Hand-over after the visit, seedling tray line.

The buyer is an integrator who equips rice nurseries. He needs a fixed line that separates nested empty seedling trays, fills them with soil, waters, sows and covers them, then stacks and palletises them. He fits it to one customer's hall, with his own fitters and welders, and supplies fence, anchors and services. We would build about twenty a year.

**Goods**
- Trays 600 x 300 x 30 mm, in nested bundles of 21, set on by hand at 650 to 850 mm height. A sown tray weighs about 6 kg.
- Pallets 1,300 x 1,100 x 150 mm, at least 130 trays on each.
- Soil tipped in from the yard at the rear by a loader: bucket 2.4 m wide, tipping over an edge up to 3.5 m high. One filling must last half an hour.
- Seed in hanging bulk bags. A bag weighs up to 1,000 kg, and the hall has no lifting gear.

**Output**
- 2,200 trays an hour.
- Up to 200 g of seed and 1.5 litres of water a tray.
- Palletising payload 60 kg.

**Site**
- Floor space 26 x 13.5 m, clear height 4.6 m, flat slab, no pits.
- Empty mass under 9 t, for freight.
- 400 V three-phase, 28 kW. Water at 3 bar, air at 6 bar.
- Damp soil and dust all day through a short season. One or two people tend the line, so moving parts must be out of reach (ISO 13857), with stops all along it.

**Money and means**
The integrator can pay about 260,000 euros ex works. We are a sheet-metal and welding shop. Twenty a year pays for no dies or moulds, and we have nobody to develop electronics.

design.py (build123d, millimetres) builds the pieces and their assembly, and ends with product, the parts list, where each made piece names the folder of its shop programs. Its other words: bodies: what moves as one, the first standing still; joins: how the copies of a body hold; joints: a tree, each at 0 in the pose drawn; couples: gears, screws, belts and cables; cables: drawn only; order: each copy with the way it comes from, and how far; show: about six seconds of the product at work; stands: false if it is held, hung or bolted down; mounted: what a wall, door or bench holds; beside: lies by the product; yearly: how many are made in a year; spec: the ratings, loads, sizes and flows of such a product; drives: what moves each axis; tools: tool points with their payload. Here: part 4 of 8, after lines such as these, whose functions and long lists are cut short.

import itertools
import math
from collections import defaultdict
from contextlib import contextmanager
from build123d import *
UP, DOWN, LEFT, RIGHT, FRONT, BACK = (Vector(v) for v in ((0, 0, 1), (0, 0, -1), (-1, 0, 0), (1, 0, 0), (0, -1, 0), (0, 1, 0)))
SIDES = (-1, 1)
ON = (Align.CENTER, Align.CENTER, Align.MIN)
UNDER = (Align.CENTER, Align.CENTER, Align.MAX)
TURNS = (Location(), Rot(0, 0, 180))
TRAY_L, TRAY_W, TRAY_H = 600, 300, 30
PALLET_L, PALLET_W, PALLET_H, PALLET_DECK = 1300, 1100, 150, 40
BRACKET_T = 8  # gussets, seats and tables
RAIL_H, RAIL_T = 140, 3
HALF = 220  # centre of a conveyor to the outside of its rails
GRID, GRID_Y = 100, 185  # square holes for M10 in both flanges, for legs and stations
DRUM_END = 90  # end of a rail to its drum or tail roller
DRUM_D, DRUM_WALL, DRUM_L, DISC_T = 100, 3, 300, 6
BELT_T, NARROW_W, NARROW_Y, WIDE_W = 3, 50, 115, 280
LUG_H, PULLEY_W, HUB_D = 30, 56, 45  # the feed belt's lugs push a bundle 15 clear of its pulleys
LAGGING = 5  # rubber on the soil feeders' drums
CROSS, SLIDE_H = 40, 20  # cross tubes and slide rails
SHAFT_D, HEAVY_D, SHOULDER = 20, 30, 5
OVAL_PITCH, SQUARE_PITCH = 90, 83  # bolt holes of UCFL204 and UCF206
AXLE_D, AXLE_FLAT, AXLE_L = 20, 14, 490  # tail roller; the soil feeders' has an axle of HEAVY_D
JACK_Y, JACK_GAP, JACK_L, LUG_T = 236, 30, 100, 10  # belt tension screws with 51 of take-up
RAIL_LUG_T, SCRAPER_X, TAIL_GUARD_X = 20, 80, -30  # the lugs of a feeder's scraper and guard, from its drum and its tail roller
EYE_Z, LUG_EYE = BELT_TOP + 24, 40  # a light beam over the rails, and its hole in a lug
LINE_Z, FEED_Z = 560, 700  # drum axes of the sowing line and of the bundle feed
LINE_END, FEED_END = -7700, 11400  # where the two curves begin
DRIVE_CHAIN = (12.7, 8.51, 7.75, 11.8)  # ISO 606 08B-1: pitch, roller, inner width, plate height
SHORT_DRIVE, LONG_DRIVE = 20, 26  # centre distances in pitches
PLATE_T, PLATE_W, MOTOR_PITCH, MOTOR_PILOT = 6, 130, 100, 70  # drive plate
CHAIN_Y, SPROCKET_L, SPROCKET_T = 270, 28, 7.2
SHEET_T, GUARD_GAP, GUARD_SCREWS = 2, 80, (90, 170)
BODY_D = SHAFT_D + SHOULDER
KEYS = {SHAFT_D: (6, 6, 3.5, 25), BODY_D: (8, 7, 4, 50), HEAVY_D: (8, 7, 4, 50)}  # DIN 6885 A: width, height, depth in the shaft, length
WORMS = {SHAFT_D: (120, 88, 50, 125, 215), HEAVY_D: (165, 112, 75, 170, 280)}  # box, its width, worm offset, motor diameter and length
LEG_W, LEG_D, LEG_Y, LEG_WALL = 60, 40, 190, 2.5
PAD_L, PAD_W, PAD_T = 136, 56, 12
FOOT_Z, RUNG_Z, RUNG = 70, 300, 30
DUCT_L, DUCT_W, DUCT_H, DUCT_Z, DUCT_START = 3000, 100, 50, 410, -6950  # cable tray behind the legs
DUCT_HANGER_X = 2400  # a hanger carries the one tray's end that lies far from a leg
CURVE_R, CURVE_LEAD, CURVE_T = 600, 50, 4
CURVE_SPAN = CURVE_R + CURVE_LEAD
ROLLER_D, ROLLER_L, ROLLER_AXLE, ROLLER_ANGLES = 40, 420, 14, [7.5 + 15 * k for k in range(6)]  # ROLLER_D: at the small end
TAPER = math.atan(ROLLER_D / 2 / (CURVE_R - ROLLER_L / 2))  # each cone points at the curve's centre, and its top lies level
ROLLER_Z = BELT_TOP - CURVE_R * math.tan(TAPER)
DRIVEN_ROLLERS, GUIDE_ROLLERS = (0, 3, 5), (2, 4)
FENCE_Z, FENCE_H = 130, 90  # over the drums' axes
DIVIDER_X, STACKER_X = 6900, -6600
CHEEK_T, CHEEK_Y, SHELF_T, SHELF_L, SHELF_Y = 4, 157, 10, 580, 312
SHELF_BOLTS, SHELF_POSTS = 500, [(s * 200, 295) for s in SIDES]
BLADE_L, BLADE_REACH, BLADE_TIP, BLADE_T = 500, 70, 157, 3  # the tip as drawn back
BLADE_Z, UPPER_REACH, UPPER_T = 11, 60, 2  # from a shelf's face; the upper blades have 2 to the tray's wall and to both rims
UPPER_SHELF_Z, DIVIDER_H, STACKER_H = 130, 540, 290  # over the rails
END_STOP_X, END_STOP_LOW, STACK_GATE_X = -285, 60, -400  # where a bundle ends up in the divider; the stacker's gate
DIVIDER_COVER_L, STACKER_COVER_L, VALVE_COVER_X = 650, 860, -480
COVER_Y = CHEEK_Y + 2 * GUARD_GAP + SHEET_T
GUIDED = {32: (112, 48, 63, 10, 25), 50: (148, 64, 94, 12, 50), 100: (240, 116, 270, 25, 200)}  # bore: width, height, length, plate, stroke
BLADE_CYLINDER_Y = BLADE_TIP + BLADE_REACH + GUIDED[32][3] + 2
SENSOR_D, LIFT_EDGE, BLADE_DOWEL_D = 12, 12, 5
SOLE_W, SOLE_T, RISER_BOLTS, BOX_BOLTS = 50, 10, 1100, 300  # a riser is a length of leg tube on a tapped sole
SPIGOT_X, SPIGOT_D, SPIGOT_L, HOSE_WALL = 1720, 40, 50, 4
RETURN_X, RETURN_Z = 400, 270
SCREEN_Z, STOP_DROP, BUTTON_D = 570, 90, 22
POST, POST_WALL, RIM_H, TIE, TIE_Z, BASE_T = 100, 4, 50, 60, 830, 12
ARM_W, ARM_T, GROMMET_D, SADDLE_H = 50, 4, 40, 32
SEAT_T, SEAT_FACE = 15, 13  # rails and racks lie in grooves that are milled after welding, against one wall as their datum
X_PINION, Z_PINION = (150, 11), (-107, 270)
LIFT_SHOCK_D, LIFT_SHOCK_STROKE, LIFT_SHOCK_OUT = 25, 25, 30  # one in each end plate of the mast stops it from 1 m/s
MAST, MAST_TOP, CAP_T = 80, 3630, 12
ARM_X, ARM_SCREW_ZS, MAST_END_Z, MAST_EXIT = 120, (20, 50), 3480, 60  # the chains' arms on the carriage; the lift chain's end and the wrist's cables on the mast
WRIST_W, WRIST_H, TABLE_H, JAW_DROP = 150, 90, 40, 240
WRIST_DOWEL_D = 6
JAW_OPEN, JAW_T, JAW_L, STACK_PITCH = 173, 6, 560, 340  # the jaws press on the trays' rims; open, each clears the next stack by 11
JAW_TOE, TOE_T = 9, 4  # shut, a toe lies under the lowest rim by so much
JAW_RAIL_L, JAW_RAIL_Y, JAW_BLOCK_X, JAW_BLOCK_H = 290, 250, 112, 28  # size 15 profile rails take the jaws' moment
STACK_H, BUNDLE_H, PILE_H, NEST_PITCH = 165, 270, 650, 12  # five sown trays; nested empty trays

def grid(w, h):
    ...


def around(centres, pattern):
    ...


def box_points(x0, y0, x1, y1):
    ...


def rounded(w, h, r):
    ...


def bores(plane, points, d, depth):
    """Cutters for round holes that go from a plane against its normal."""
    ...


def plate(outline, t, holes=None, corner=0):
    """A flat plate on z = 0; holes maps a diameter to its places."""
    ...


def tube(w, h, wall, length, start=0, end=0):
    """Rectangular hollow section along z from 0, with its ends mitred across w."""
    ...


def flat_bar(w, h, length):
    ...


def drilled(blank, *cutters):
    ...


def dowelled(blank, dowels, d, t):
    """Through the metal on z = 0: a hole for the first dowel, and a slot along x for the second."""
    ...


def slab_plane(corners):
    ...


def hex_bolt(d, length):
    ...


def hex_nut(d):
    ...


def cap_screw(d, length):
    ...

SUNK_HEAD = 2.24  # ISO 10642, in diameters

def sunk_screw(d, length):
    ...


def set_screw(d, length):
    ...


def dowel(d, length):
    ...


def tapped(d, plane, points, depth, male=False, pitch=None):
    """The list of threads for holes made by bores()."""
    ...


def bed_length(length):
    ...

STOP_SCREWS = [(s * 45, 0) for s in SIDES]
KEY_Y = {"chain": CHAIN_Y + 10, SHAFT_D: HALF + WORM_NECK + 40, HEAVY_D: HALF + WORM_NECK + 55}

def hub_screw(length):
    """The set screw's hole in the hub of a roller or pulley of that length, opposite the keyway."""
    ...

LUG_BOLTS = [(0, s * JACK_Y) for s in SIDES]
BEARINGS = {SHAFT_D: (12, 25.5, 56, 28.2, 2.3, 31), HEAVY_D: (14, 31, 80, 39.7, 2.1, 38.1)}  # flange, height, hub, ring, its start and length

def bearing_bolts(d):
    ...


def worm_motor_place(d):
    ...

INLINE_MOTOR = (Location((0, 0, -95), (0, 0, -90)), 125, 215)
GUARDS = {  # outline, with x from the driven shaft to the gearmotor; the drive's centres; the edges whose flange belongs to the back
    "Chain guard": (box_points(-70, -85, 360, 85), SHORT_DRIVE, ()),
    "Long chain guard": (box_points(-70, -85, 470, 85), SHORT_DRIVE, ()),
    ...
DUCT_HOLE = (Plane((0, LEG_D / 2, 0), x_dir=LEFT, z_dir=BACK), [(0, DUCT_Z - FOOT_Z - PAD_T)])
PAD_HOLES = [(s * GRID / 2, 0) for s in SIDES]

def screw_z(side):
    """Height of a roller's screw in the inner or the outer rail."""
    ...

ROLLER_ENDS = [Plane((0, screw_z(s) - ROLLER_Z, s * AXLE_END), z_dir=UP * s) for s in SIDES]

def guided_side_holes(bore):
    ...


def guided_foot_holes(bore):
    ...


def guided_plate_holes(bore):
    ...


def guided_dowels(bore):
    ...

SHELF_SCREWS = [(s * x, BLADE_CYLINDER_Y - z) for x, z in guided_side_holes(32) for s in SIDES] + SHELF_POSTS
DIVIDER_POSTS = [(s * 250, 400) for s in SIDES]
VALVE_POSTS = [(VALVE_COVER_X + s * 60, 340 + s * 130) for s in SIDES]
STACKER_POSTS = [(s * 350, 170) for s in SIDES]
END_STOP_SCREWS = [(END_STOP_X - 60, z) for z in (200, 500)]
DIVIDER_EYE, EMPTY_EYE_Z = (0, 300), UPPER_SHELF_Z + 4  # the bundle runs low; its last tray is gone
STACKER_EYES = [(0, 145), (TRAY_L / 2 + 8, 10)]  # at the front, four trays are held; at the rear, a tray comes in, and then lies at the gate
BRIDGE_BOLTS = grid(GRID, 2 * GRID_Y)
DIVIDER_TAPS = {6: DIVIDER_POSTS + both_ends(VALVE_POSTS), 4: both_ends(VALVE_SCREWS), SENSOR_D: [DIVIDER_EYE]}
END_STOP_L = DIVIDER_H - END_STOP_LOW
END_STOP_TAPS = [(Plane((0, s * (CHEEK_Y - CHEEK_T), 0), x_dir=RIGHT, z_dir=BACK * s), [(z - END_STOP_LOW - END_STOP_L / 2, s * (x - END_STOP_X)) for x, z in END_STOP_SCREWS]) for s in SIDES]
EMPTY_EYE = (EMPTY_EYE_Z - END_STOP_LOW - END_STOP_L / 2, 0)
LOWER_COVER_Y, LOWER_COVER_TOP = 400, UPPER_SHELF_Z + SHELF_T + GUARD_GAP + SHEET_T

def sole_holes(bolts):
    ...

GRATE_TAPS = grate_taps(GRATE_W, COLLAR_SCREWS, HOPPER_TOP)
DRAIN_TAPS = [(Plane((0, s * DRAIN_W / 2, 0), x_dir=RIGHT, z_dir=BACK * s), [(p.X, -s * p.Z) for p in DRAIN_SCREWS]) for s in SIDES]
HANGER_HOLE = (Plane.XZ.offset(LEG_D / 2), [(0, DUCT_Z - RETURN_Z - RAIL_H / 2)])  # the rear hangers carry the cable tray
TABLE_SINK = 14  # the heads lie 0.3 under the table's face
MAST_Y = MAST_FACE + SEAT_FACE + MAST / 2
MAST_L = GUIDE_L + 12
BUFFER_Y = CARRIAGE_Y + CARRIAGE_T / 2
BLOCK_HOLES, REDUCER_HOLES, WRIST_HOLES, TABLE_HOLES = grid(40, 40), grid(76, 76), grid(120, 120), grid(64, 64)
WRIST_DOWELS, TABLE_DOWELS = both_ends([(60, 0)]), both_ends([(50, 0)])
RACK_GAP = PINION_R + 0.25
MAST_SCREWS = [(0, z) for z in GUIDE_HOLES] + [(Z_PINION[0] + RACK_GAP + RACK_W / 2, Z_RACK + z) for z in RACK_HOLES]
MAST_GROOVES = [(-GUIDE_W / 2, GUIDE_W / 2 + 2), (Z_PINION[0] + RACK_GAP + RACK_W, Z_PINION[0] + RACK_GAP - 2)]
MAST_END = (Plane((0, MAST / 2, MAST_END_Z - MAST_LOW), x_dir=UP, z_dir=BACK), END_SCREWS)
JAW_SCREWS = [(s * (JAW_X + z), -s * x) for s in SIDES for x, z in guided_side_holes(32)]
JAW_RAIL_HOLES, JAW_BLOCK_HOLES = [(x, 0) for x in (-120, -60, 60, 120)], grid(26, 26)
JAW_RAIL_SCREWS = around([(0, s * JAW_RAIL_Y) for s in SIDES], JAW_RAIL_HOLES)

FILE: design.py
def make_mast():
    return drilled(tube(MAST, MAST, POST_WALL, MAST_L), bores(*MAST_END, 5, POST_WALL), bores(Plane.YZ.offset(MAST / 2), [(0, MAST_EXIT)], GROMMET_D, POST_WALL))


def mast_seat_blank():
    return plate(box_points(Z_PINION[0] + RACK_GAP, -MAST_L / 2, MAST / 2 - 10, MAST_L / 2), SEAT_T)


def make_mast_seat():
    with BuildPart() as seat:
        add(mast_seat_blank())
        for a, b in MAST_GROOVES:
            with Locations(((a + b) / 2, 0, SEAT_FACE)):
                Box(abs(b - a), MAST_L, SEAT_T, align=ON, mode=Mode.SUBTRACT)
        add(bores(Plane.XY.offset(SEAT_FACE), MAST_SCREWS, 8, SEAT_FACE), mode=Mode.SUBTRACT)
    return seat.part


def make_mast_cap():
    return plate(box_points(-62, BUFFER_Y - 25, MAST / 2 + 6, MAST_Y + MAST / 2 + 6), CAP_T, {LIFT_SHOCK_D: [(0, BUFFER_Y)], 40: [(0, MAST_Y)]}, 8)


FLANGE_HOLES, FLANGE_DOWELS = around([(0, MAST_Y)], WRIST_HOLES), around([(0, MAST_Y)], WRIST_DOWELS)


def wrist_flange_blank():
    return plate(box_points(-80, BUFFER_Y - 25, 80, MAST_Y + 80), CAP_T, {LIFT_SHOCK_D: [(0, BUFFER_Y)], 40: [(0, MAST_Y)], 9: FLANGE_HOLES}, 8)


def make_wrist_flange():
    return dowelled(wrist_flange_blank(), FLANGE_DOWELS, WRIST_DOWEL_D, CAP_T)


def make_wrist_case():
    """A hollow rotary table with its motor toward +x; it hangs under z = 0."""
    with BuildPart() as case:
        extrude(rounded(WRIST_W, WRIST_W, 10), -WRIST_H)
        with Locations((WRIST_W / 2 + 65, 35, -WRIST_H / 2)):
            Box(132, 60, 60)
        Hole(20)
        with Locations((0, 0, -WRIST_H)):
            Cylinder(45.05, 40, align=ON, mode=Mode.SUBTRACT)
        with Locations((0, 0, 25 - WRIST_H)):  # the cross roller bearing
            Cylinder(55.05, 20.1, mode=Mode.SUBTRACT)
        add(bores(Plane.XY, WRIST_HOLES, 8, 18) + bores(Plane.XY, WRIST_DOWELS, WRIST_DOWEL_D, 13), mode=Mode.SUBTRACT)
    return case.part


def make_wrist_table():
    with BuildPart() as table:
        with Locations((0, 0, -WRIST_H - TABLE_H)):
            Cylinder(65, TABLE_H - 2, align=ON)
            Cylinder(45, TABLE_H + 38, align=ON)
        with Locations((0, 0, 25 - WRIST_H)):
            Cylinder(55, 20)
        Hole(20)
        add(bores(Plane.XY.offset(18 - WRIST_H - TABLE_H), TABLE_HOLES, 8, 18), mode=Mode.SUBTRACT)
        add(bores(Plane.XY.offset(13 - WRIST_H - TABLE_H), TABLE_DOWELS, WRIST_DOWEL_D, 13), mode=Mode.SUBTRACT)
    return table.part


def gripper_plate_blank():
    holes = {9: TABLE_HOLES, 40: [(0, 0)], 6: JAW_SCREWS, 5.5: JAW_RAIL_SCREWS, 100: grid(150, 320)}
    return plate(box_points(-170, -TRAY_L / 2, 170, TRAY_L / 2), BRACKET_T, holes, 25)


def make_gripper_plate():
    return dowelled(gripper_plate_blank(), TABLE_DOWELS, WRIST_DOWEL_D, BRACKET_T)


JAW_AXIS = BRACKET_T + GUIDED[32][1] / 2  # of the cylinders, under the wrist
JAW_END = JAW_DROP - JAW_AXIS - TOE_T


def make_jaw():
    """It lies on a cylinder's plate at z = 0, with y downward."""
    with BuildPart() as jaw:
        add(plate(box_points(-JAW_L / 2, -22, JAW_L / 2, JAW_END), JAW_T, {6.6: guided_plate_holes(32)}))
        with BuildSketch():
            with Locations(*[(k * 170, JAW_END / 2 + 10) for k in (-1, 0, 1)]):
                RectangleRounded(130, 90, 15)
        extrude(amount=JAW_T, mode=Mode.SUBTRACT)
    return jaw.part


def make_jaw_toe():
    return flat_bar(JAW_T + JAW_TOE, TOE_T, JAW_L)


def make_jaw_arm():
    """It ties a jaw, at +x, to a block on the rail."""
    return plate(box_points(-25, -25, JAW_OPEN - JAW_BLOCK_X, 25), BRACKET_T, {4.5: JAW_BLOCK_HOLES})


# ---------------------------------------------------------------- what the line works on

def make_pallet():
    runner, block = 20, 150
    with BuildPart() as pallet:
        extrude(Pos(0, 0, PALLET_H) * rounded(PALLET_W, PALLET_L, 20), -PALLET_DECK)
        with GridLocations((PALLET_W - block) / 2, 0, 3, 1):
            Box(block, PALLET_L, runner, align=ON)
            with GridLocations(0, (PALLET_L - block) / 2, 1, 3):
                Box(block, block, PALLET_H - PALLET_DECK, align=ON)
    return pallet.part


def trays(height, pitch):
    """A pile of trays that shows a rim at every pitch, hollow on top."""
    rims = [height - k * pitch for k in range(int((height - TRAY_H) / pitch) + 1)]
    half = [(TRAY_W / 2 - 10, 0)] + [point for z in reversed(rims) for point in ((TRAY_W / 2 - 10, z - 6), (TRAY_W / 2, z - 6), (TRAY_W / 2, z), (TRAY_W / 2 - 10, z))]
    with BuildPart() as pile:
        with BuildSketch(Plane.YZ):
            Polygon(*half, *[(-y, z) for y, z in reversed(half)], align=None)
        extrude(amount=TRAY_L / 2, both=True)
        with Locations((0, 0, height)):
            Box(TRAY_L - 20, TRAY_W - 30, 8, align=UNDER, mode=Mode.SUBTRACT)
    return pile.part


def make_sown_stack():
    return trays(STACK_H, STACK_H / 5)


def make_tray_bundle():
    return trays(BUNDLE_H, 4 * NEST_PITCH)


def make_tray_pile():
    return trays(PILE_H, 8 * NEST_PITCH)


# ---------------------------------------------------------------- what every piece is

GREEN, GREY, DARK, PALE = "#b0dc55 paint", "#a3a3a7 paint", "#3c3d40 paint", "#c9cacb paint"
STEEL, SHAFT_STEEL, STAINLESS = "mild steel S235", "structural steel S355", "stainless steel 304"
pieces = {}


def made(finish, *names, material=STEEL, folder=None, **more):
    for name in names:
        pieces[name] = {"folder": folder or name.lower().replace(" ", "_"), "material": material, "finish": finish, **more}


def bought(what, material, finish, parts, **more):
    """parts: each piece of the unit, with its grams."""
    for name, grams in parts.items():
        pieces[name] = {"bought": what, "material": material, "finish": finish, "grams": grams, **more}


def threads(name, *lists):
    """For the piece named, and for the same piece in other colours."""
    for other, piece in pieces.items():
        if other == name or piece.get("folder", 0) == pieces[name].get("folder"):
            piece["threads"] = [thread for some in lists for thread in some]


# ---------------------------------------------------------------- putting it together

places, bodies, joins, joints, couples, drives, cables, anchored = defaultdict(list), defaultdict(list, frame=[]), [], [], [], [], [], []
terminals, beside = {}, []
frames, orders, carriers = [Location()], [[]], ["frame"]


def spot(x=0, y=0, z=0, axis=UP, side=None):
    """A place whose z lies along axis, and whose x lies along side."""
    return Plane((x, y, z), x_dir=side or (RIGHT if abs(axis.X) < 0.99 else BACK), z_dir=axis).location


def slab_spots(corners, t):
    """The place of a slab(), and that of the same plate turned over to the other side of y = 0."""
    plane = slab_plane(corners)
    origin, x, z = (Vector(v.X, -v.Y, v.Z) for v in (plane.origin + plane.z_dir * t, plane.x_dir, plane.z_dir))
    return plane.location, Plane(origin, x_dir=x, z_dir=-z).location


def point(*xyz):
    return (frames[-1] * Pos(*xyz)).position


def heading(way):
    return point(way) - point(0, 0, 0)


def local(way):
    """A direction of the hall, in the present frame."""
    return Vector(*(way.dot(heading(axis)) for axis in (RIGHT, BACK, UP)))


def step(names, way):
    """way: one move out of its place, or several."""
    moves = [heading(move) for move in (way if isinstance(way, list) else [way])]
    orders[-1].append({"put": names, "path": moves} if len(moves) > 1 else {"put": names, "from": moves[0].normalized(), "travel": moves[0].length})


def copy(piece, place, body=None):
    places[piece].append(frames[-1] * place)
    name = f"{piece}-{len(places[piece])}"
    bodies[body or carriers[-1]].append(name)
    return name


def put(piece, *spots, way=UP * 300, body=None, weld=(), join=None):
    """Copies that go in together, each welded (or joined in the way named) to the copies given."""
    names = [copy(piece, place, body) for place in spots]
    step(names, way) if way != "wound" else orders[-1].append({"put": names, "in_place": way})
    for other in [weld] if isinstance(weld, str) else weld:
        joins.extend([name, other, join or "weld"] for name in names)
    return names[0] if len(names) == 1 else names


def put_unit(parts, place, way):
    """A bought unit: parts maps each of its pieces to the body that carries it."""
    names = [copy(piece, place, body) for piece, body in parts.items()]
    step(names, way)
    return names


def fasten(piece, spots, travel=60, then=None, body=None):
    """Screws or nuts that come in along their own axes, which are alike; then: a move aside where they can't go straight on."""
    out = (spots[0] * Pos(0, 0, travel)).position - spots[0].position
    return put(piece, *spots, way=[out, *then] if then else out, body=body)


def dowels(d, length, face, points, tight):
    """Driven in flush with the face; they are tight in the copy named."""
    put(f"Dowel {d}x{length}", *[face * Pos(x, y, -length) for x, y in points], way=(face * Pos(0, 0, length + 5)).position - face.position, weld=tight, join="press")


@contextmanager
def within(place=Location(), body=None):
    frames.append(frames[-1] * place)
    carriers.append(body or carriers[-1])
    yield
    frames.pop(), carriers.pop()


@contextmanager
def aside(name, way=UP * 5000, place=Location(), body=None):
    """A group that is built by itself, and then put in."""
    orders.append([])
    with within(place, body):
        yield
    steps = orders.pop()
    orders[-1].append({"group": name, "steps": steps})
    step(["@" + name], way)


def terminal(name, place):
    """Where the cable of a motor, sensor or module leaves it, along the place's z."""
    terminals[name] = frames[-1] * place


def joint(name, kind, at, axis, span=None, **more):
    joints.append({"name": name, "type": kind, "on": carriers[-1], "moves": name, "at": point(at), "axis": heading(axis), **({"range": span} if span else {}), **more})
    return name


def drive(name, by, rated, peak, speed, brake=False):
    drives.append({"joint": name, "by": by, "rated": rated, "peak": peak, "speed": speed, "brake": brake})


# Every screw and set screw goes in with thread locker. Those of covers, doors, boards, cable ways and wipers run in sheet, 2.5 pitches at least.
FASTENERS = {"Bolt": ("ISO4017", hex_bolt), "Screw": ("ISO4762", cap_screw), "Set screw": ("ISO4026", set_screw), "Nut": ("ISO4032", hex_nut),
             "Sunk screw": ("ISO10642", sunk_screw), "Dowel": ("ISO2338", dowel)}


def fastener(name):
    """A standard screw, nut or dowel by its name, such as Bolt M10x20."""
    kind, _, size = name.rpartition(" ")
    standard, shape = FASTENERS[kind]
    pieces[name] = {"bought": f"{standard} {size}"}
    return shape(*map(int, size.lstrip("M").split("x")))


def copies(name, part):
    return [place * part for place in places[name]]


# ---------------------------------------------------------------- conveyors

LENGTHS, PICK_RAILS = (600, 1600, 2800, 3600), ("Right pick rail", "Left pick rail")
made(GREEN, *[f"{kind} {n}" for kind in ("Rail", "Slide rail") for n in LENGTHS], "Cross tube", "Jack lug", "Joint cover")

made(GREEN, *GUARDS, "Stop plate", "Top strap", *PICK_RAILS)
made(DARK, *[name + " back" for name in GUARDS], "Rail lug", "Tail guard")
made(GREY, "Sensor lug")
made(GREEN, "Green sensor lug", folder="sensor_lug")
for n in LENGTHS[1:]:
    made(DARK, f"Dark rail {n}", folder=f"rail_{n}")
    made(DARK, f"Slider bed {n}")
    bought(f"PVC conveyor belt {WIDE_W} x {BELT_T}, polyester plies for {30 if n > 1600 else 12} N/mm, spliced in place, for {n - 2 * DRUM_END} centres", "rubber", "black rubber",
           {f"Soil belt {n}": 2.1 * n})
    bought(f"polyurethane conveyor belt {NARROW_W} x {BELT_T}, laced in place, for {n - 2 * DRUM_END} centres", "rubber", "black rubber", {f"Tray belt {n}": 0.36 * n})
bought(f"polyurethane timing belt {NARROW_W} AT10, 116 teeth, with a welded lug and a pin joint", "rubber", "black rubber", {"Tray belt 600": 360})
bought("timing pulley AT10, 32 teeth, for a belt of 50, bore 25, keyway 8", "aluminium", "aluminium", {"Timing pulley": 1150})
bought(f"belt scraper for a belt of {WIDE_W}, polyurethane lip on a steel bar", "rubber", "black rubber", {"Belt scraper": 1450})
bought("enclosure for an emergency stop button 22 mm, two opening contacts", "plastic", "grey plastic", {"Stop case": 140})
made(DARK, "Drive plate", "Long drive plate")
made("zinc steel", "Drum shell", "Heavy drum shell", "Drum disc", "Heavy drum disc")
made("zinc steel", "Drum shaft", "Long drum shaft", "Roller shaft", "Heavy drum shaft", material=SHAFT_STEEL)
bought(f"rubber drum lagging {LAGGING} x {DRUM_L}", "rubber", "black rubber", {"Drum lagging": 520})
made(GREY, "Line leg", "Feed leg", "Leg rung", "Rail pad", "Foot plate")
for name in ("Cross tube", "Jack lug", "Leg rung", "Rail pad", "Foot plate", "Stop plate"):
    made(DARK, "Dark " + name.lower(), folder=pieces[name]["folder"])
made(GREEN, "Green rail pad", folder="rail_pad")
made(PALE, "Pale rail pad", folder="rail_pad")
bought("parallel key DIN6885 A 6 x 6 x 25", "steel C45", "steel", {"Key 6": 7})
bought("parallel key DIN6885 A 8 x 7 x 50", "steel C45", "steel", {"Key 8": 21})
bought("conveyor idler roller 100 x 300, sealed bearings 6204, axle 20 with flats", "steel", "zinc steel", {"Tail axle": 1300, "Tail roller": 2900, "Soil tail roller": 2900})
bought("conveyor idler roller 100 x 300, sealed bearings 6206, axle 30 with flats", "steel", "zinc steel", {"Heavy tail axle": 2700, "Heavy tail roller": 3300})
bought("oval flanged bearing unit UCFL204, shaft 20, with grub screws", "cast iron", GREY, {"Bearing 20 housing": 388, "Bearing 20 ring": 72})
bought("flanged bearing unit UCF206, shaft 30, with grub screws", "cast iron", GREY, {"Bearing 30 housing": 960, "Bearing 30 ring": 140})
bought("worm gear motor size 50, 400 V 0.55 kW with thermal protector, hollow shaft 20", "aluminium", DARK, {"Worm gearmotor": 10000, "Worm output": 700})
bought("worm gear motor size 75, 400 V 1.5 kW with thermal protector and encoder, hollow shaft 30", "aluminium", DARK, {"Heavy gearmotor": 23000, "Heavy output": 1100})
bought("inline helical gear motor, 400 V 0.37 kW with thermal protector, keyed shaft 20", "aluminium", DARK, {"Inline gearmotor": 9500, "Inline output": 600})
bought("sprocket 08B-1, 16 teeth, bore 20, keyway 6", "steel C45", "steel", {"Sprocket": 370})
bought("roller chain 08B-1, 56 pitches", "steel", "steel", {"Drive chain": 500})
bought("roller chain 08B-1, 68 pitches", "steel", "steel", {"Long drive chain": 640})
# A standoff's stud is cut to the wall that takes it
bought("male-female hexagon standoff M6 x 80, steel", "steel", "zinc steel", {"Standoff": 52})
bought("male-female hexagon standoff M6 x 160, steel", "steel", "zinc steel", {"Long standoff": 106})
bought("levelling foot with anchor lug, M16 x 80, base 60, with lock nut", "steel", "zinc steel", {"Anchor foot": 365})
bought("perforated cable tray 100 x 50 x 3000", "galvanised steel", "zinc steel", {"Cable tray": 6500})
threads("Jack lug", tapped(10, Plane.XY.offset(LUG_T), [(0, 0)], LUG_T))
for name in ("Rail pad", "Top strap"):
    threads(name, tapped(10, Plane.XY.offset(PAD_T), PAD_HOLES, PAD_T))
threads("Foot plate", tapped(16, Plane.XY.offset(PAD_T), [(0, 0)], PAD_T))
threads("Rail lug", tapped(10, Plane.XY.offset(RAIL_LUG_T), [(0, 0)], RAIL_LUG_T))
threads("Sensor lug", tapped(SENSOR_D, Plane.XY.offset(CHEEK_T), [(0, LUG_EYE)], CHEEK_T, pitch=1))
threads("Stop plate", tapped(4, Plane.XY.offset(PLATE_T), STOP_SCREWS, PLATE_T))
threads("Stop case", tapped(BUTTON_D, Plane.XY.offset(60), [(0, 0)], 20, pitch=1.5))
threads("Timing pulley", tapped(6, *hub_screw(PULLEY_W), 10))
threads("Anchor foot", tapped(16, Plane.XY.offset(110), [(0, 0)], 110 - FOOT_Z, male=True))
threads("Standoff", tapped(6, Plane.XY, [(0, 0)], PLATE_T, male=True), tapped(6, Plane.XY.offset(GUARD_GAP), [(0, 0)], 14))
threads("Long standoff", tapped(6, Plane.XY, [(0, 0)], CHEEK_T, male=True), tapped(6, Plane.XY.offset(2 * GUARD_GAP), [(0, 0)], 14))
threads("Inline gearmotor", tapped(8, Plane.XY, grid(MOTOR_PITCH, MOTOR_PITCH), 14))
threads("Sprocket", tapped(6, Plane.YZ.offset(23), [(0, SPROCKET_L / 2)], 10))
for name in ("Drive plate", "Long drive plate"):
    threads(name, tapped(6, Plane.XY.offset(PLATE_T), [(x, 0) for x in GUARD_SCREWS], PLATE_T))
for name in ("Line leg", "Feed leg"):
    threads(name, tapped(6, *DUCT_HOLE, LEG_WALL))
for d, (_, _, _, ring, start, length) in BEARINGS.items():
    threads(f"Bearing {d} ring", tapped(6, Plane.YZ.offset(ring / 2), [(0, start + length - 4)], (ring - d) / 2))
for name in ("Worm gearmotor", "Heavy gearmotor"):
    threads(name, tapped(10, Plane.XY.offset(14), grid(SQUARE_PITCH, SQUARE_PITCH), 14))

TRAY_RATING, FAST_RATING, SLOW_RATING, SEED_RATING, FEEDER_RATING, HEAVY_RATING = (40, 80), (15, 200), (60, 30), (40, 56), (150, 70), (250, 26)
OVERLOAD = 1.5  # the inverters' current limit


def motor_terminal(name, place, d, length):
    terminal(name, place * spot(0, d / 2 + 20, -0.35 * length - 40, DOWN))


def flange_bearing(name, d, thick, aside_moves=(LEFT * 200,)):
    """On a wall of that thickness under z = 0; the ring's grub screw clamps the shaft."""
    put_unit({f"Bearing {d} housing": None, f"Bearing {d} ring": name}, Location(), UP * 200)
    fasten("Set screw M6x6", [spot(d / 2 + 6, 0, sum(BEARINGS[d][4:]) - 4, RIGHT)], 10, [UP * 200], name)
    flange = BEARINGS[d][0]
    fasten(f"Bolt M10x{5 * math.ceil((flange + thick + 10) / 5)}", [Pos(x, y, flange) for x, y in bearing_bolts(d)])
    fasten("Nut M10", [spot(x, y, -thick, DOWN) for x, y in bearing_bolts(d)], 18, aside_moves)


def worm_drive(name, shaft_copy, d, thick, rating, aside_moves=(LEFT * 200,)):
    """A hollow-shaft gearmotor on a wall under z = 0. A long key reaches its screws through the holes in the far wall."""
    size = "Worm" if d == SHAFT_D else "Heavy"
    put(f"Key {KEYS[d][0]}", Pos(0, 0, KEY_Y[d] - HALF), way=RIGHT * 100, body=name, weld=shaft_copy, join="press")
    by = put_unit({f"{size} gearmotor": None, f"{size} output": name}, Location(), UP * 400)
    fasten("Screw M10x16", [spot(x, y, -thick, DOWN) for x, y in grid(SQUARE_PITCH, SQUARE_PITCH)], 22, aside_moves)
    drive(name, by, rating[0], OVERLOAD * rating[0], 6 * rating[1])
    motor_terminal(name, worm_motor_place(d), *WORMS[d][3:])


def chain_drive(name, shaft_copy, turn, cover, rating, run):
    """Plate, bearing, gearmotor, chain and guard on a rail's web under z = 0; turn points to the gearmotor."""
    motor, centres, kind = name + " motor", run * DRIVE_CHAIN[0], "Drive" if run == SHORT_DRIVE else "Long drive"
    with aside(name + " drive", UP * 400, Rot(0, 0, turn)):
        put(cover + " back", Pos(0, 0, PLATE_T), weld=put(f"{kind} plate", Location()))
        by = put_unit({"Inline gearmotor": None, "Inline output": motor}, Pos(centres, 0), DOWN * 200)
        fasten("Screw M8x20", [Pos(centres + x, y, PLATE_T) for x, y in grid(MOTOR_PITCH, MOTOR_PITCH)])
        motor_terminal(name, Pos(centres, 0) * INLINE_MOTOR[0], *INLINE_MOTOR[1:])
    with within(Pos(0, 0, PLATE_T)):
        flange_bearing(name, SHAFT_D, PLATE_T + RAIL_T, [LEFT * 200] if turn % 180 else [LEFT * (DRUM_END + 30), BACK * 200])
    wheels = []
    put("Key 6", Pos(0, 0, KEY_Y["chain"] - HALF), way=RIGHT * 150, body=name, weld=shaft_copy, join="press")
    for body, place in ((name, Pos(0, 0, CHAIN_Y - HALF)), (motor, Rot(0, 0, turn) * Pos(centres, 0, CHAIN_Y - HALF))):
        wheels.append(put("Sprocket", place, way=UP * 100, body=body))
        fasten("Set screw M6x10", [place * spot(22.5, 0, SPROCKET_L / 2, RIGHT)], 20, [UP * 100], body)
    with within(Rot(0, 0, turn)):
        chain = put(f"{kind} chain", Pos(0, 0, CHAIN_Y - HALF), way="wound")
        fasten("Standoff", [Pos(x, 0, PLATE_T) for x in GUARD_SCREWS], 100)
        put(cover, spot(0, 0, PLATE_T + GUARD_GAP + SHEET_T, DOWN), way=UP * 100)
        fasten("Screw M6x12", [Pos(x, 0, PLATE_T + GUARD_GAP + SHEET_T) for x in GUARD_SCREWS])
        joint(motor, "hinge", (centres, 0, 0), local(next(j["axis"] for j in joints if j["name"] == name)))
    couples.append({"follows": name, "drive": motor, "between": wheels, "belt": chain})
    drive(motor, by, rating[0], OVERLOAD * rating[0], 6 * rating[1])


def shaft_ends(name, axle, side, rating, chain=None, d=SHAFT_D, run=SHORT_DRIVE, half=HALF, thick=RAIL_T):
    """Bearing and drive of a shaft along y. side: where the drive is; chain: its direction and guard, or None for a gearmotor on the shaft."""
    with within(spot(0, side * half, 0, BACK * side)):
        if chain:
            chain_drive(name, axle, -side * chain[0], chain[1], rating, run)
        else:
            worm_drive(name, axle, d, thick, rating)
    with within(spot(0, -side * half, 0, FRONT * side)):
        flange_bearing(name, d, thick)


def pad_bolts(x, z=RAIL_T - RAIL_H / 2, pitch=GRID, sides=SIDES, then=None):
    """Socket screws through the flanges at z. They are set from inside the rails; a straight key passes through the hole in the other flange."""
    fasten("Screw M10x16", [spot(x + e * pitch / 2, s * GRID_Y, z, UP if z < 0 else DOWN) for e in SIDES for s in sides], 28 if z < 0 else 24, then)


def top_bolts(x, pitch=GRID, sides=SIDES, then=None):
    pad_bolts(x, RAIL_H / 2 - RAIL_T, pitch, sides, then)


def top_bolts_from_below(x, pitch=GRID, sides=SIDES):
    """Where the way along the rails is shut, they come up through the middle of the frame."""
    for s in sides:
        top_bolts(x, pitch, (s,), [DOWN * 50, FRONT * s * 150, DOWN * 200])


def foot_bolts(xs, z=RAIL_H / 2):
    """Bolts and nuts through a folded foot on the rails' top flanges at z."""
    holes = [(x, s * GRID_Y) for x in xs for s in SIDES]
    fasten("Bolt M10x16", [Pos(x, y, z + RAIL_T) for x, y in holes], 28)
    fasten("Nut M10", [spot(x, y, z - RAIL_T, DOWN) for x, y in holes], 18)


def sensor(name, place, way):
    put("Photo sensor", place, way=way)
    terminal(name, place * Pos(0, 0, 50))


def rail_lugs(rails, xs, z):
    """On both webs, level with the flanges at z."""
    for s, rail in zip(SIDES, rails):
        put("Rail lug", *[spot(x, s * JACK_Y, z - RAIL_LUG_T * (z > 0), UP, BACK * s) for x in xs], way=BACK * s * 100, weld=rail)


def lug_bolts(x, z):
    fasten("Bolt M10x16", [spot(x, y, z, DOWN) for _, y in LUG_BOLTS])


def web_spot(x, side, z=0, up=1):
    """On a rail's web, with z outward."""
    return spot(x, side * HALF, z, BACK * side, LEFT * side * up)


def eye_lug(x, side, up):
    """The lug of a light beam that passes over the rails, or under them."""
    return web_spot(x, side, up * (EYE_Z - LUG_EYE), up)


def stop_station(name, place):
    """On its plate at that place."""
    with within(place * Pos(0, 0, PLATE_T)):
        put("Stop case", Location(), way=UP * 100)
        fasten("Screw M4x10", [Pos(x, y, PLATE_T) for x, y in STOP_SCREWS], 80)
        put("Stop button", Pos(0, 0, 60), way=UP * 60)
        terminal(name + " stop", spot(0, -36, 30, FRONT))


def leg_frame(name, post, top, dark=False):
    """Stands on the floor at the origin; top: the place midway between the pads' undersides. Its feet turn their lugs outward, where a drill reaches them."""
    rung, pad, foot = ("Dark " + piece.lower() if dark else piece for piece in ("Leg rung", "Rail pad", "Foot plate"))
    with aside(name, DOWN * 1500):
        bar = put(rung, spot(0, LEG_D / 2 - LEG_Y, RUNG_Z, BACK))
        for s in SIDES:
            upright = put(post, Pos(0, s * LEG_Y, FOOT_Z + PAD_T), way=BACK * s * 100, weld=bar)
            put(pad, top * Pos(0, s * GRID_Y), weld=upright)
            put(foot, Pos(0, s * LEG_Y, FOOT_Z), way=DOWN * 100, weld=upright)
        anchored.extend(put("Anchor foot", *[spot(0, s * LEG_Y, side=BACK * s) for s in SIDES], way=DOWN * 120))


def line_legs(name, x, axis_z, z=RAIL_T - RAIL_H / 2):
    with within(Pos(x, 0, -axis_z)):
        leg_frame(name, "Line leg" if axis_z == LINE_Z else "Feed leg", Pos(0, 0, axis_z - RAIL_H / 2 - PAD_T))
    pad_bolts(x, z)


def conveyor_frame(length, wide=False, count=None, handed=None):
    """The weldment of one module, about its drum's axis; count: its cross tubes; handed: its two rails, if they differ."""
    rail, cross, lug = ("Dark " + piece.lower() if wide else piece for piece in (f"Rail {length}", "Cross tube", "Jack lug"))
    tail, count, top = length - 2 * DRUM_END, count or 2 + length // 1500, DRUM_D / 2 - SLIDE_H
    near, far = handed or (rail, rail)
    rails = [put(near, Pos(0, -HALF))]
    crosses = put(cross, *[spot(100 + k * (tail - 200) / (count - 1), RAIL_T - HALF, top - CROSS / 2, BACK) for k in range(count)], way=BACK * 300, weld=rails)
    if wide:
        put(f"Slider bed {length}", Pos(tail / 2, 0, top), way=BACK * 400, weld=crosses)
    else:
        put(f"Slide rail {length}", *[spot((tail - bed_length(length)) / 2, s * NARROW_Y, top + SLIDE_H / 2, RIGHT) for s in SIDES], weld=crosses)
    rails.append(put(far, Pos(0, HALF) * Rot(180, 0, 0), way=BACK * 300, weld=crosses))
    for s, web in zip(SIDES, rails):
        put(lug, spot(tail - AXLE_D / 2 - JACK_GAP, s * JACK_Y, 0, LEFT, BACK * s), way=BACK * s * 100, weld=web)
    return rails


def feeder_frame(length, count=None):
    """With the lugs for a scraper and a tail guard."""
    rails = conveyor_frame(length, True, count)
    rail_lugs(rails, (SCRAPER_X, length - 2 * DRUM_END + TAIL_GUARD_X), -RAIL_H / 2)
    return rails


def welded_drum(chain, heavy):
    """Gives its shaft, and what the belts lie on."""
    axle = put("Heavy drum shaft" if heavy else "Drum shaft" if chain else "Long drum shaft", Location())
    discs = [put("Heavy drum disc" if heavy else "Drum disc", spot(0, 0, e * (DRUM_L / 2 - DISC_T), UP * e), way=UP * e * 300, weld=axle) for e in SIDES]
    shell = put("Heavy drum shell" if heavy else "Drum shell", Pos(0, 0, -DRUM_L / 2), way=UP * 600, weld=discs)
    return axle, put("Drum lagging", Pos(0, 0, -DRUM_L / 2), way=UP * 600, weld=shell, join="glue") if heavy else shell


def roller_shaft():
    axle = put("Roller shaft", Location())
    put("Key 8", *[Pos((BODY_D - HEAVY_D) / 2, 0, s * NARROW_Y) for s in SIDES], way=RIGHT * 50, weld=axle, join="press")
    return axle


def hub_screw_spot(length):
    plane, (at,) = hub_screw(length)
    return plane.location * Pos(at)


def timing_pulleys():
    """Their keyways lie in line, so that both lugs push together. Gives the shaft, and the pulley at -z."""
    axle, pulleys = roller_shaft(), []
    for s in SIDES:
        hub = spot(0, 0, s * NARROW_Y, DOWN * s)
        pulleys.append(put("Timing pulley", hub, way=UP * s * 320))
        fasten("Set screw M6x10", [hub * hub_screw_spot(PULLEY_W)], 30)
    return axle, pulleys[0]


def conveyor_belts(name, length, side, rating, chain=None, wide=False, d=SHAFT_D):
    """Tail roller, drum, drive and belts of the frame that stands at the origin."""
    tail, heavy = length - 2 * DRUM_END, d == HEAVY_D
    parts = ("Heavy tail axle", "Heavy tail roller") if heavy else ("Tail axle", "Soil tail roller" if wide else "Tail roller")
    joint(name, "hinge", (0, 0, 0), FRONT)
    roller = put_unit(dict(zip(parts, (None, joint(name + " tail", "hinge", (tail, 0, 0), FRONT)))), spot(tail, 0, 0, BACK), RIGHT * 110)[1]
    for s in SIDES:
        with aside(f"{name} jack {s + 1}", [LEFT * 50, BACK * s * 100]):
            put(f"Bolt M10x{JACK_L}", spot(tail - (HEAVY_D if heavy else AXLE_D) / 2 - JACK_L, s * JACK_Y, 0, LEFT))
            put("Nut M10", spot(tail - AXLE_D / 2 - JACK_GAP - LUG_T, s * JACK_Y, 0, LEFT), way=RIGHT * 60)
    with aside(name + " drum", LEFT * 300, spot(axis=BACK * side), name):
        axle, shell = timing_pulleys() if name == "feed belt" else welded_drum(chain, heavy)
    shaft_ends(name, axle, side, rating, chain, d)
    belts = put(f"Soil belt {length}", spot(axis=FRONT), way="wound") if wide else put(f"Tray belt {length}", *[spot(0, s * NARROW_Y, 0, FRONT) for s in SIDES], way="wound")
    couples.append({"follows": name + " tail", "drive": name, "between": [roller, shell], "belt": belts if wide else belts[0]})
    if heavy:
        for piece, x, t in (("Belt scraper", SCRAPER_X, BRACKET_T), ("Tail guard", tail + TAIL_GUARD_X, SHEET_T)):
            put(piece, Pos(x, 0, -RAIL_H / 2), way=DOWN * 150)
            lug_bolts(x, -RAIL_H / 2 - t)
    return belts


def module_place(x, y, axis_z, turn=0):
    """The drum's axis of a module whose head end lies at x, y."""
    return Pos(x, y, axis_z) * Rot(0, 0, turn) * Pos(DRUM_END, 0)


def tray_conveyor(name):
    x, y, axis_z, turn, length, legs, side, rating, chain = TRAY_CONVEYORS[name]
    with aside(name, UP * 2000, module_place(x, y, axis_z, turn)):
        rails = dict(zip(SIDES, conveyor_frame(length, handed=PICK_RAILS if name == "pick belt" else None)))
        for piece, fittings, place in (("Green sensor lug", TRAY_EYES, eye_lug), ("Stop plate", STOP_STATIONS, web_spot)):
            if name in fittings:
                s = fittings[name][1]
                put(piece, place(*fittings[name]), way=BACK * s * 100, weld=rails[s])
        for k, at in enumerate(legs):
            line_legs(f"{name} legs {k + 1}", at - DRUM_END, axis_z)
        belt_of[name] = conveyor_belts(name, length, side, rating, chain)
        if name in TRAY_EYES:
            sensor(name + " eye", eye_lug(*TRAY_EYES[name]) * Pos(0, LUG_EYE), BACK * TRAY_EYES[name][1] * 100)
        if name in STOP_STATIONS:
            stop_station(name, web_spot(*STOP_STATIONS[name]))


belt_of = {}
TRAY_CONVEYORS = {  # head end, drum height, turn, length, legs from the head end, side of the drive, its rating, chain
    "cross belt": (FEED_END + CURVE_SPAN, -CURVE_SPAN, FEED_Z, -90, 3600, (700, 2900), 1, TRAY_RATING, (-90, "Chain guard")),
    "bundle belt": (7800, 0, FEED_Z, 0, 3600, (500, 2600), -1, TRAY_RATING, (-90, "Long chain guard")),
    "divider belt": (5900, 0, LINE_Z, 0, 1600, (300, 1400), -1, FAST_RATING, (-90, "Chain guard")),
    "feed belt": (7200, 0, FEED_Z, 0, 600, (500,), 1, SLOW_RATING, None),
    "catch-up belt": (4300, 0, LINE_Z, 0, 1600, (400, 1100), 1, FAST_RATING, None),
    "bed belt": (700, 0, LINE_Z, 0, 3600, (300, 900, 3100), -1, TRAY_RATING, (-90, "Angled chain guard")),
    "sowing belt": (-2100, 0, LINE_Z, 0, 2800, (800,), -1, TRAY_RATING, (90, "Wide chain guard")),
    "cover belt": (-4900, 0, LINE_Z, 0, 2800, (500, 1600), 1, TRAY_RATING, None),
    "stacker belt": (LINE_END, 0, LINE_Z, 0, 2800, (500, 1500), 1, FAST_RATING, None),
    "pick belt": (LINE_END - CURVE_SPAN, -CURVE_SPAN - 3600, LINE_Z, 90, 3600, (1000, 2900), -1, TRAY_RATING, (-90, "Chain guard")),
}
# From the drum, side, over or under the rails. One holds the next bundle back, one finds the feed belt's lugs, three stop soil and seed where a tray is missing
TRAY_EYES = {"bundle belt": (100, 1, 1), "feed belt": (240, -1, -1), "bed belt": (3260, 1, 1), "sowing belt": (2510, 1, 1), "cover belt": (2060, 1, 1)}
STOP_STATIONS = {"cross belt": (3000, 1), "bundle belt": (260, -1), "bed belt": (2310, -1), "cover belt": (1310, -1)}  # from the drum, side


def splice(name, covered=False):
    """Pads under the rails tie a module's head end to the next one's tail."""
    with within(Pos(TRAY_CONVEYORS[name][0], 0, LINE_Z)):
        low = -RAIL_H / 2 - PAD_T
        put("Green rail pad", *[Pos(0, s * GRID_Y, low) for s in SIDES[covered:]], way=DOWN * 50)
        if covered:
            with aside("joint cover", FRONT * 300, Rot(0, 0, 180)):
                put("Joint cover", Location(), way=BACK * 100, weld=put("Green rail pad", Pos(0, GRID_Y, low)))
        pad_bolts(0)


def duct_screws(xs):
    """From inside the cable tray, through the slots of its near wall."""
    fasten("Screw M6x10", [spot(x, LEG_Y + LEG_D / 2 + 1.5, DUCT_Z, BACK) for x in xs], 20, [UP * 40])


def build_conveyors():
    for name in TRAY_CONVEYORS:
        tray_conveyor(name)
    with within(Pos(TRAY_CONVEYORS["feed belt"][0], 0, LINE_Z)):  # its head end sits on the divider belt's rails
        foot_bolts([1.5 * GRID])
    with within(Pos(TRAY_CONVEYORS["bundle belt"][0], 0, FEED_Z)):  # a leg takes the feed belt's last hole below, so these two are tied above
        for turn in TURNS:
            with within(turn):
                put("Top strap", Pos(0, GRID_Y, RAIL_H / 2 - RAIL_T - PAD_T), way=[FRONT * 60, UP * 100])
        fasten("Screw M10x16", [Pos(x, y, RAIL_H / 2) for x, y in grid(GRID, 2 * GRID_Y)])
    for name in ("divider belt", "catch-up belt", "bed belt", "sowing belt", "cover belt"):
        splice(name, name == "catch-up belt")
    legs = [x + at for x, _, _, turn, _, stands, *_ in TRAY_CONVEYORS.values() if not turn for at in stands]
    with within(Pos(DUCT_HANGER_X, 0, LINE_Z)):
        with aside("tray hanger", DOWN * 200):
            hanger = put("Hanger", spot(0, LEG_Y, RETURN_Z + RAIL_H / 2 - LINE_Z, side=LEFT))
            put("Dark rail pad", Pos(0, GRID_Y, -RAIL_H / 2 - PAD_T), weld=hanger)
        pad_bolts(0, sides=(1,))
    for middle in range(DUCT_START + DUCT_L // 2, FEED_END - DUCT_L, DUCT_L):
        put("Cable tray", Pos(middle, LEG_Y + LEG_D / 2, DUCT_Z), way=BACK * 300)
        duct_screws([x for x in (*legs, DUCT_HANGER_X) if abs(x - middle) < DUCT_L / 2])


# ---------------------------------------------------------------- roller curves

made(GREEN, "Inner curve rail", "Outer curve rail", "Curve bridge", "Curve ear", "Exit guide", "Guide post")
made(PALE, "Curve fence", "Fence post")
bought("tapered conveyor roller 40 to 83 x 420, axle 14 tapped M8", "steel", "zinc steel", {"Roller axle": 600, "Roller tube": 1100})
bought("tapered conveyor roller 40 to 83 x 420 with gear motor 24 V 50 W and thermal protector", "steel", "zinc steel", {"Motor roller axle": 1300, "Motor roller tube": 1150})
for name in ("Roller axle", "Motor roller axle"):
    threads(name, *[tapped(8, end, [(0, 0)], 18) for end in ROLLER_ENDS])


def curve(name, x, axis_z, turn, posts=()):
    """Carries anticlockwise; posts: the rollers whose screws also hold the fence."""
    centre = Pos(x, -CURVE_SPAN, axis_z) * Rot(0, 0, turn) * Pos(CURVE_LEAD, CURVE_LEAD)
    ends = {1: Pos(CURVE_R, -CURVE_LEAD) * Rot(0, 0, 90), -1: Pos(-CURVE_LEAD, CURVE_R)}  # x leads into the curve; by the side of the inner rail
    with aside(name, UP * 2000, centre):
        inner = put("Inner curve rail", Location())
        bridges = put("Curve bridge", *[Rot(0, 0, a) * Pos(0, 0, -RAIL_H / 2) for a in ROLLER_ANGLES[1::3]], weld=inner)
        outer = put("Outer curve rail", Location(), weld=bridges)
        for inside, end in ends.items():
            for s in SIDES:
                put("Curve ear", end * spot(GRID / 2, s * GRID_Y, PLATE_T * (s < 0) - RAIL_H / 2, UP * s), way=DOWN * 100, weld=inner if s == inside else outer)
        for a in ROLLER_ANGLES[1::3]:
            with within(Rot(0, 0, a) * Pos(CURVE_R, 0) * Rot(0, 0, 90)):
                line_legs(f"{name} legs {a:g}", 0, axis_z, PLATE_T - RAIL_H / 2)
        for k, a in enumerate(ROLLER_ANGLES):
            with within(Rot(0, 0, a) * Pos(CURVE_R, 0, ROLLER_Z)):
                roller, kind = joint(f"{name} roller {k + 1}", "hinge", (0, 0, 0), LEFT.rotate(Axis.Y, math.degrees(TAPER))), "Motor roller" if k in DRIVEN_ROLLERS else "Roller"
                by = put_unit({f"{kind} axle": None, f"{kind} tube": roller}, spot(axis=RIGHT), UP * 400)
                fasten("Screw M8x20", [spot(-HALF - 0.06, 0, screw_z(-1) - ROLLER_Z, LEFT)])
                if k in DRIVEN_ROLLERS:
                    drive(roller, by, 2.5, 7, 800)
                    terminal(roller, spot(HALF - CURVE_T - 3, 0, screw_z(1) - ROLLER_Z - ROLLER_AXLE / 2, DOWN))
        screws = [Rot(0, 0, a) * spot(CURVE_R + HALF, 0, screw_z(1), RIGHT) for a in ROLLER_ANGLES]
        with aside(name + " guide", UP * 400):
            put("Guide post", *[screws[k] for k in GUIDE_ROLLERS], weld=put("Exit guide", Pos(0, 0, RAIL_H / 2)))
        if posts:
            with aside(name + " fence", UP * 400):
                put("Fence post", *[screws[k] for k in posts], weld=put("Curve fence", Pos(0, 0, FENCE_Z + FENCE_H / 2)))
        for k, place in enumerate(screws):
            fasten("Screw M8x20", [place * Pos(0, 0, CURVE_T * (k in (*posts, *GUIDE_ROLLERS)))])
    for end in ends.values():
        with within(centre * end):
            for s in SIDES:
                put("Green rail pad", Pos(0, s * GRID_Y, -RAIL_H / 2 - PAD_T), way=[DOWN * 50, RIGHT * 80, BACK * s * 300])
                for e, t in zip(SIDES, (RAIL_T, PLATE_T)):
                    fasten("Screw M10x16", [Pos(e * GRID / 2, s * GRID_Y, t - RAIL_H / 2)], 28, [RIGHT * (25 - e * GRID / 2), FRONT * s * 80, UP * 300])


def build_curves():
    curve("infeed curve", FEED_END, FEED_Z, 0, DRIVEN_ROLLERS)
    curve("outfeed curve", LINE_END, LINE_Z, 90)


# ---------------------------------------------------------------- tray divider and stacker

made(GREY, "Blade shelf", "Divider cheek", "Stacker cheek", "Valve cover", "Bridge plate", "Bundle stop")
made(GREEN, "Divider lower cover", "Divider upper cover", "Stacker cover")
made("stainless steel", "Blade", "Upper blade", "Lift table", "Stack gate", material=STAINLESS)
bought("photoelectric sensor M12 x 1, 24 V", "brass", "nickel", {"Photo sensor": 30})
for bore, grams in ((32, 1700), (50, 4000), (100, 22000)):
    width, height, length, thick, stroke = GUIDED[bore]
    bought(f"guided air cylinder {bore} x {stroke} with reed switches", "aluminium", "aluminium", {f"Cylinder {bore} body": 0.5 * grams, f"Cylinder {bore} slide": 0.5 * grams})
    threads(f"Cylinder {bore} body", tapped(8, Plane.XY.offset(14 - length), guided_foot_holes(bore), 14))
    threads(f"Cylinder {bore} slide", tapped(6, Plane.XY.offset(2 + thick), guided_plate_holes(bore), thick))
CHEEK_FACE = Plane.XY.offset(CHEEK_T)
threads("Blade shelf", tapped(10, Plane.XY.offset(SHELF_T), [(s * SHELF_BOLTS / 2, GRID_Y) for s in SIDES], SHELF_T), tapped(6, Plane.XY.offset(SHELF_T), SHELF_SCREWS, SHELF_T))
threads("Divider cheek", *[tapped(d, CHEEK_FACE, points, CHEEK_T, pitch=1 if d == SENSOR_D else None) for d, points in DIVIDER_TAPS.items()])
threads("Bundle stop", *[tapped(6, *side, CHEEK_T) for side in END_STOP_TAPS], tapped(SENSOR_D, CHEEK_FACE, [EMPTY_EYE], CHEEK_T, pitch=1))
threads("Stacker cheek", tapped(6, CHEEK_FACE, STACKER_POSTS, CHEEK_T), tapped(SENSOR_D, CHEEK_FACE, STACKER_EYES, CHEEK_T, pitch=1))
threads("Bridge plate", tapped(10, Plane.XY.offset(PAD_T), BRIDGE_BOLTS, PAD_T))
threads("Photo sensor", tapped(SENSOR_D, CHEEK_FACE, [(0, 0)], CHEEK_T, male=True, pitch=1))
AIR = 0.54  # N/mm2: 6 bar, less a tenth for the seals


def cylinder(name, bore, out, tool, way, port=LEFT, by_side=True, build=None, pinned=False, sunk=False):
    """A guided cylinder at the origin, out by so much, with its tool: a piece and its thickness; build welds more pieces on. It lies on its side, or stands on its foot."""
    width, height, length, thick, stroke = GUIDED[bore]
    joint(name, "slide", (0, 0, 0), UP, (-out, stroke - out))
    with aside(name, way):
        by = [copy(f"Cylinder {bore} body", Location()), copy(f"Cylinder {bore} slide", Pos(0, 0, out), name)]
        step(by, UP * 100)
        with within(Pos(0, 0, 2 + thick + out), name):
            first = build() if build else put(tool[0], Location(), way=UP * 100)
            if pinned:
                dowels(BLADE_DOWEL_D, 10, Pos(0, 0, tool[1]), guided_dowels(bore), by[1])
            screw = "Sunk screw M6x20" if sunk else f"Screw M6x{10 if tool[1] < 3 else 12 if tool[1] < 6 else 16}"
            fasten(screw, [Pos(x, y, tool[1] - sunk * (TABLE_SINK - 6 * SUNK_HEAD) / 2) for x, y in guided_plate_holes(bore)], 25)
    if by_side:
        fasten(f"Screw M6x{50 if bore == 32 else 65}", [spot(x, height / 2 - 5, z, BACK) for x, z in guided_side_holes(bore)], 62)
    else:
        fasten("Screw M8x25", [spot(x, y, -length - PAD_T, DOWN) for x, y in guided_foot_holes(bore)], 110)
    force = round(AIR * math.pi * bore**2 / 4, -1)
    drive(name, by, force, force, 300 if bore < 100 else 50)
    port = local(port)
    terminal(name, spot(port.X * width / 2, port.Y * height / 2, -length / 2, port))
    return first


def blade(name, z, side, out, tool=("Blade", BLADE_T)):
    """On the side +y; it lies on a shelf's face at z, over it (side 1) or under it."""
    with within(spot(0, BLADE_CYLINDER_Y, z + side * GUIDED[32][1] / 2, FRONT, RIGHT * side)):
        cylinder(name, 32, out, tool, DOWN * 250, pinned=True)


def cheek_cover(piece, posts, face=COVER_Y):
    fasten("Long standoff", [spot(x, CHEEK_Y, z, BACK) for x, z in posts], 100)
    put(piece, spot(0, face, 0, FRONT), way=BACK * 300)
    fasten("Screw M6x12", [spot(x, face, z, BACK) for x, z in posts])


def build_divider():
    """The lower blades carry the bundle. The upper ones go in under the second tray's rim, the lower ones draw back, and one tray drops."""
    middle = Pos(DIVIDER_X, 0, LINE_Z + RAIL_H / 2)
    for s, side in zip(SIDES, ("front", "rear")):
        with within(middle * Rot(0, 0, 90 - 90 * s)):
            with aside(f"divider {side}", BACK * 500):
                put("Blade shelf", Location(), Pos(0, 0, UPPER_SHELF_Z), way=BACK * 300, weld=put("Divider cheek", spot(0, CHEEK_Y, 0, FRONT)))
            with within(Pos(0, 0, -RAIL_H / 2)):
                top_bolts_from_below(0, SHELF_BOLTS, (1,))
    with within(middle):
        put("Bundle stop", spot(END_STOP_X, 0, END_STOP_LOW + END_STOP_L / 2, LEFT, UP), way=UP * 600)
        for s in SIDES:
            fasten("Screw M6x10", [spot(x, s * CHEEK_Y, z, BACK * s) for x, z in END_STOP_SCREWS])
        sensor("divider empty eye", spot(END_STOP_X, 0, EMPTY_EYE_Z, LEFT), LEFT * 100)
    for s, side in zip(SIDES, ("front", "rear")):
        with within(middle * Rot(0, 0, 90 - 90 * s)):
            blade(f"{side} lower blade", UPPER_SHELF_Z, -1, GUIDED[32][4])
            blade(f"{side} upper blade", UPPER_SHELF_Z + SHELF_T, 1, 0, ("Upper blade", UPPER_T))
            sensor(f"divider {side} eye", spot(0, CHEEK_Y - CHEEK_T, DIVIDER_EYE[1], BACK), BACK * 100)
            fasten("Standoff", [Pos(x, y, UPPER_SHELF_Z + SHELF_T) for x, y in SHELF_POSTS], 50)
            put("Divider lower cover", spot(0, LOWER_COVER_Y, 0, FRONT), way=BACK * 300)
            fasten("Screw M6x12", [Pos(x, y, LOWER_COVER_TOP) for x, y in SHELF_POSTS])
            cheek_cover("Divider upper cover", DIVIDER_POSTS)
            if s < 0:
                module("Valve island", spot(-VALVE_COVER_X, CHEEK_Y, 340, BACK, LEFT), "divider valves")
                cheek_cover("Valve cover", [(-x, z) for x, z in VALVE_POSTS])


def build_stacker():
    """The belt slows down and runs a tray against the gate. The blades drop the stack on it, the lift raises both, and the blades go in again.
    The fifth tray leaves with the stack, over the lowered gate."""
    for name, x, bore, tool in (("stacker lift", 0, 50, ("Lift table", SHEET_T)), ("stacker gate", STACK_GATE_X, 32, ("Stack gate", CHEEK_T))):
        with within(Pos(STACKER_X + x, 0, LINE_Z)):
            put("Bridge plate", Pos(0, 0, -RAIL_H / 2 - PAD_T), way=[DOWN * 20, FRONT * 500])
            pad_bolts(0)
            with within(Pos(0, 0, GUIDED[bore][2] - RAIL_H / 2)):
                cylinder(name, bore, 0, tool, UP * 500, BACK, False)
    for s, side in zip(SIDES, ("front", "rear")):
        with within(Pos(STACKER_X, 0, LINE_Z + RAIL_H / 2) * Rot(0, 0, 90 - 90 * s)):
            with aside(f"stacker {side}", BACK * 500):
                put("Blade shelf", Location(), way=BACK * 300, weld=put("Stacker cheek", spot(0, CHEEK_Y, 0, FRONT)))
            with within(Pos(0, 0, -RAIL_H / 2)):
                top_bolts(0, SHELF_BOLTS, (1,))
            blade(f"{side} stacker blade", SHELF_T, 1, GUIDED[32][4])
            x, z = STACKER_EYES[s > 0]
            sensor(f"stacker {side} eye", spot(x, CHEEK_Y - CHEEK_T, z, BACK), BACK * 100)
            cheek_cover("Stacker cover", STACKER_POSTS)


# ---------------------------------------------------------------- soil units, watering and seeder

made(DARK, "Riser", "Riser sole", "Seeder cheek", "Seeder guard", "Hanger", "Brush stand", "Dust hood")
made(GREY, "Drain pan", "Drain end", "Shallow drain end", "Drain spigot", "Drain hanger")
made(GREEN, "Hopper collar")
made("zinc steel", "Paddle")
made("stainless steel", "Hopper foot", "Hopper side", "Rear hopper side", "Hopper hatch", "Hopper grate", "Hopper end", "Hopper skirt", "Gate", "Gate strip", material=STAINLESS)
made("stainless steel", "Spray stand", "Spray pipe", "Pipe cap", "Header", "Header cap", "Splash plate", material=STAINLESS)
made("stainless steel", "Seed hopper side", "Seed hopper foot", "Seed hopper tie", "Seed grate", "Outer seed slope", "Inner seed slope", material=STAINLESS)
made("white plastic", "Seed roller", material="PA12")
bought("strip brush 280, nylon bristles", "nylon", "black plastic", {"Strip brush": 90})
bought("welding nipple G3/4 x 250, stainless steel 304", STAINLESS, "stainless steel", {"Pipe nipple": 390})
bought("solenoid water valve G3/4, 24 V 8 W, with flow adjuster and hose tail", "brass", GREY, {"Water valve": 750})
bought(f"EPDM drain hose, bore {SPIGOT_D}, wall {HOSE_WALL}", "rubber", "grey rubber", {"Drain hose": 35})
bought("worm drive hose clip DIN3017 40 to 60, band 12", STAINLESS, "stainless steel", {"Hose clip": 30})
threads("Hanger", tapped(6, *HANGER_HOLE, LEG_WALL))
threads("Drain pan", *[tapped(5, *side, SHEET_T) for side in DRAIN_TAPS])
threads("Riser sole", tapped(10, Plane.XY.offset(SOLE_T), sole_holes(RISER_BOLTS), SOLE_T))

threads("Hopper grate", *[tapped(6, *side, RAIL_T) for side in GRATE_TAPS])
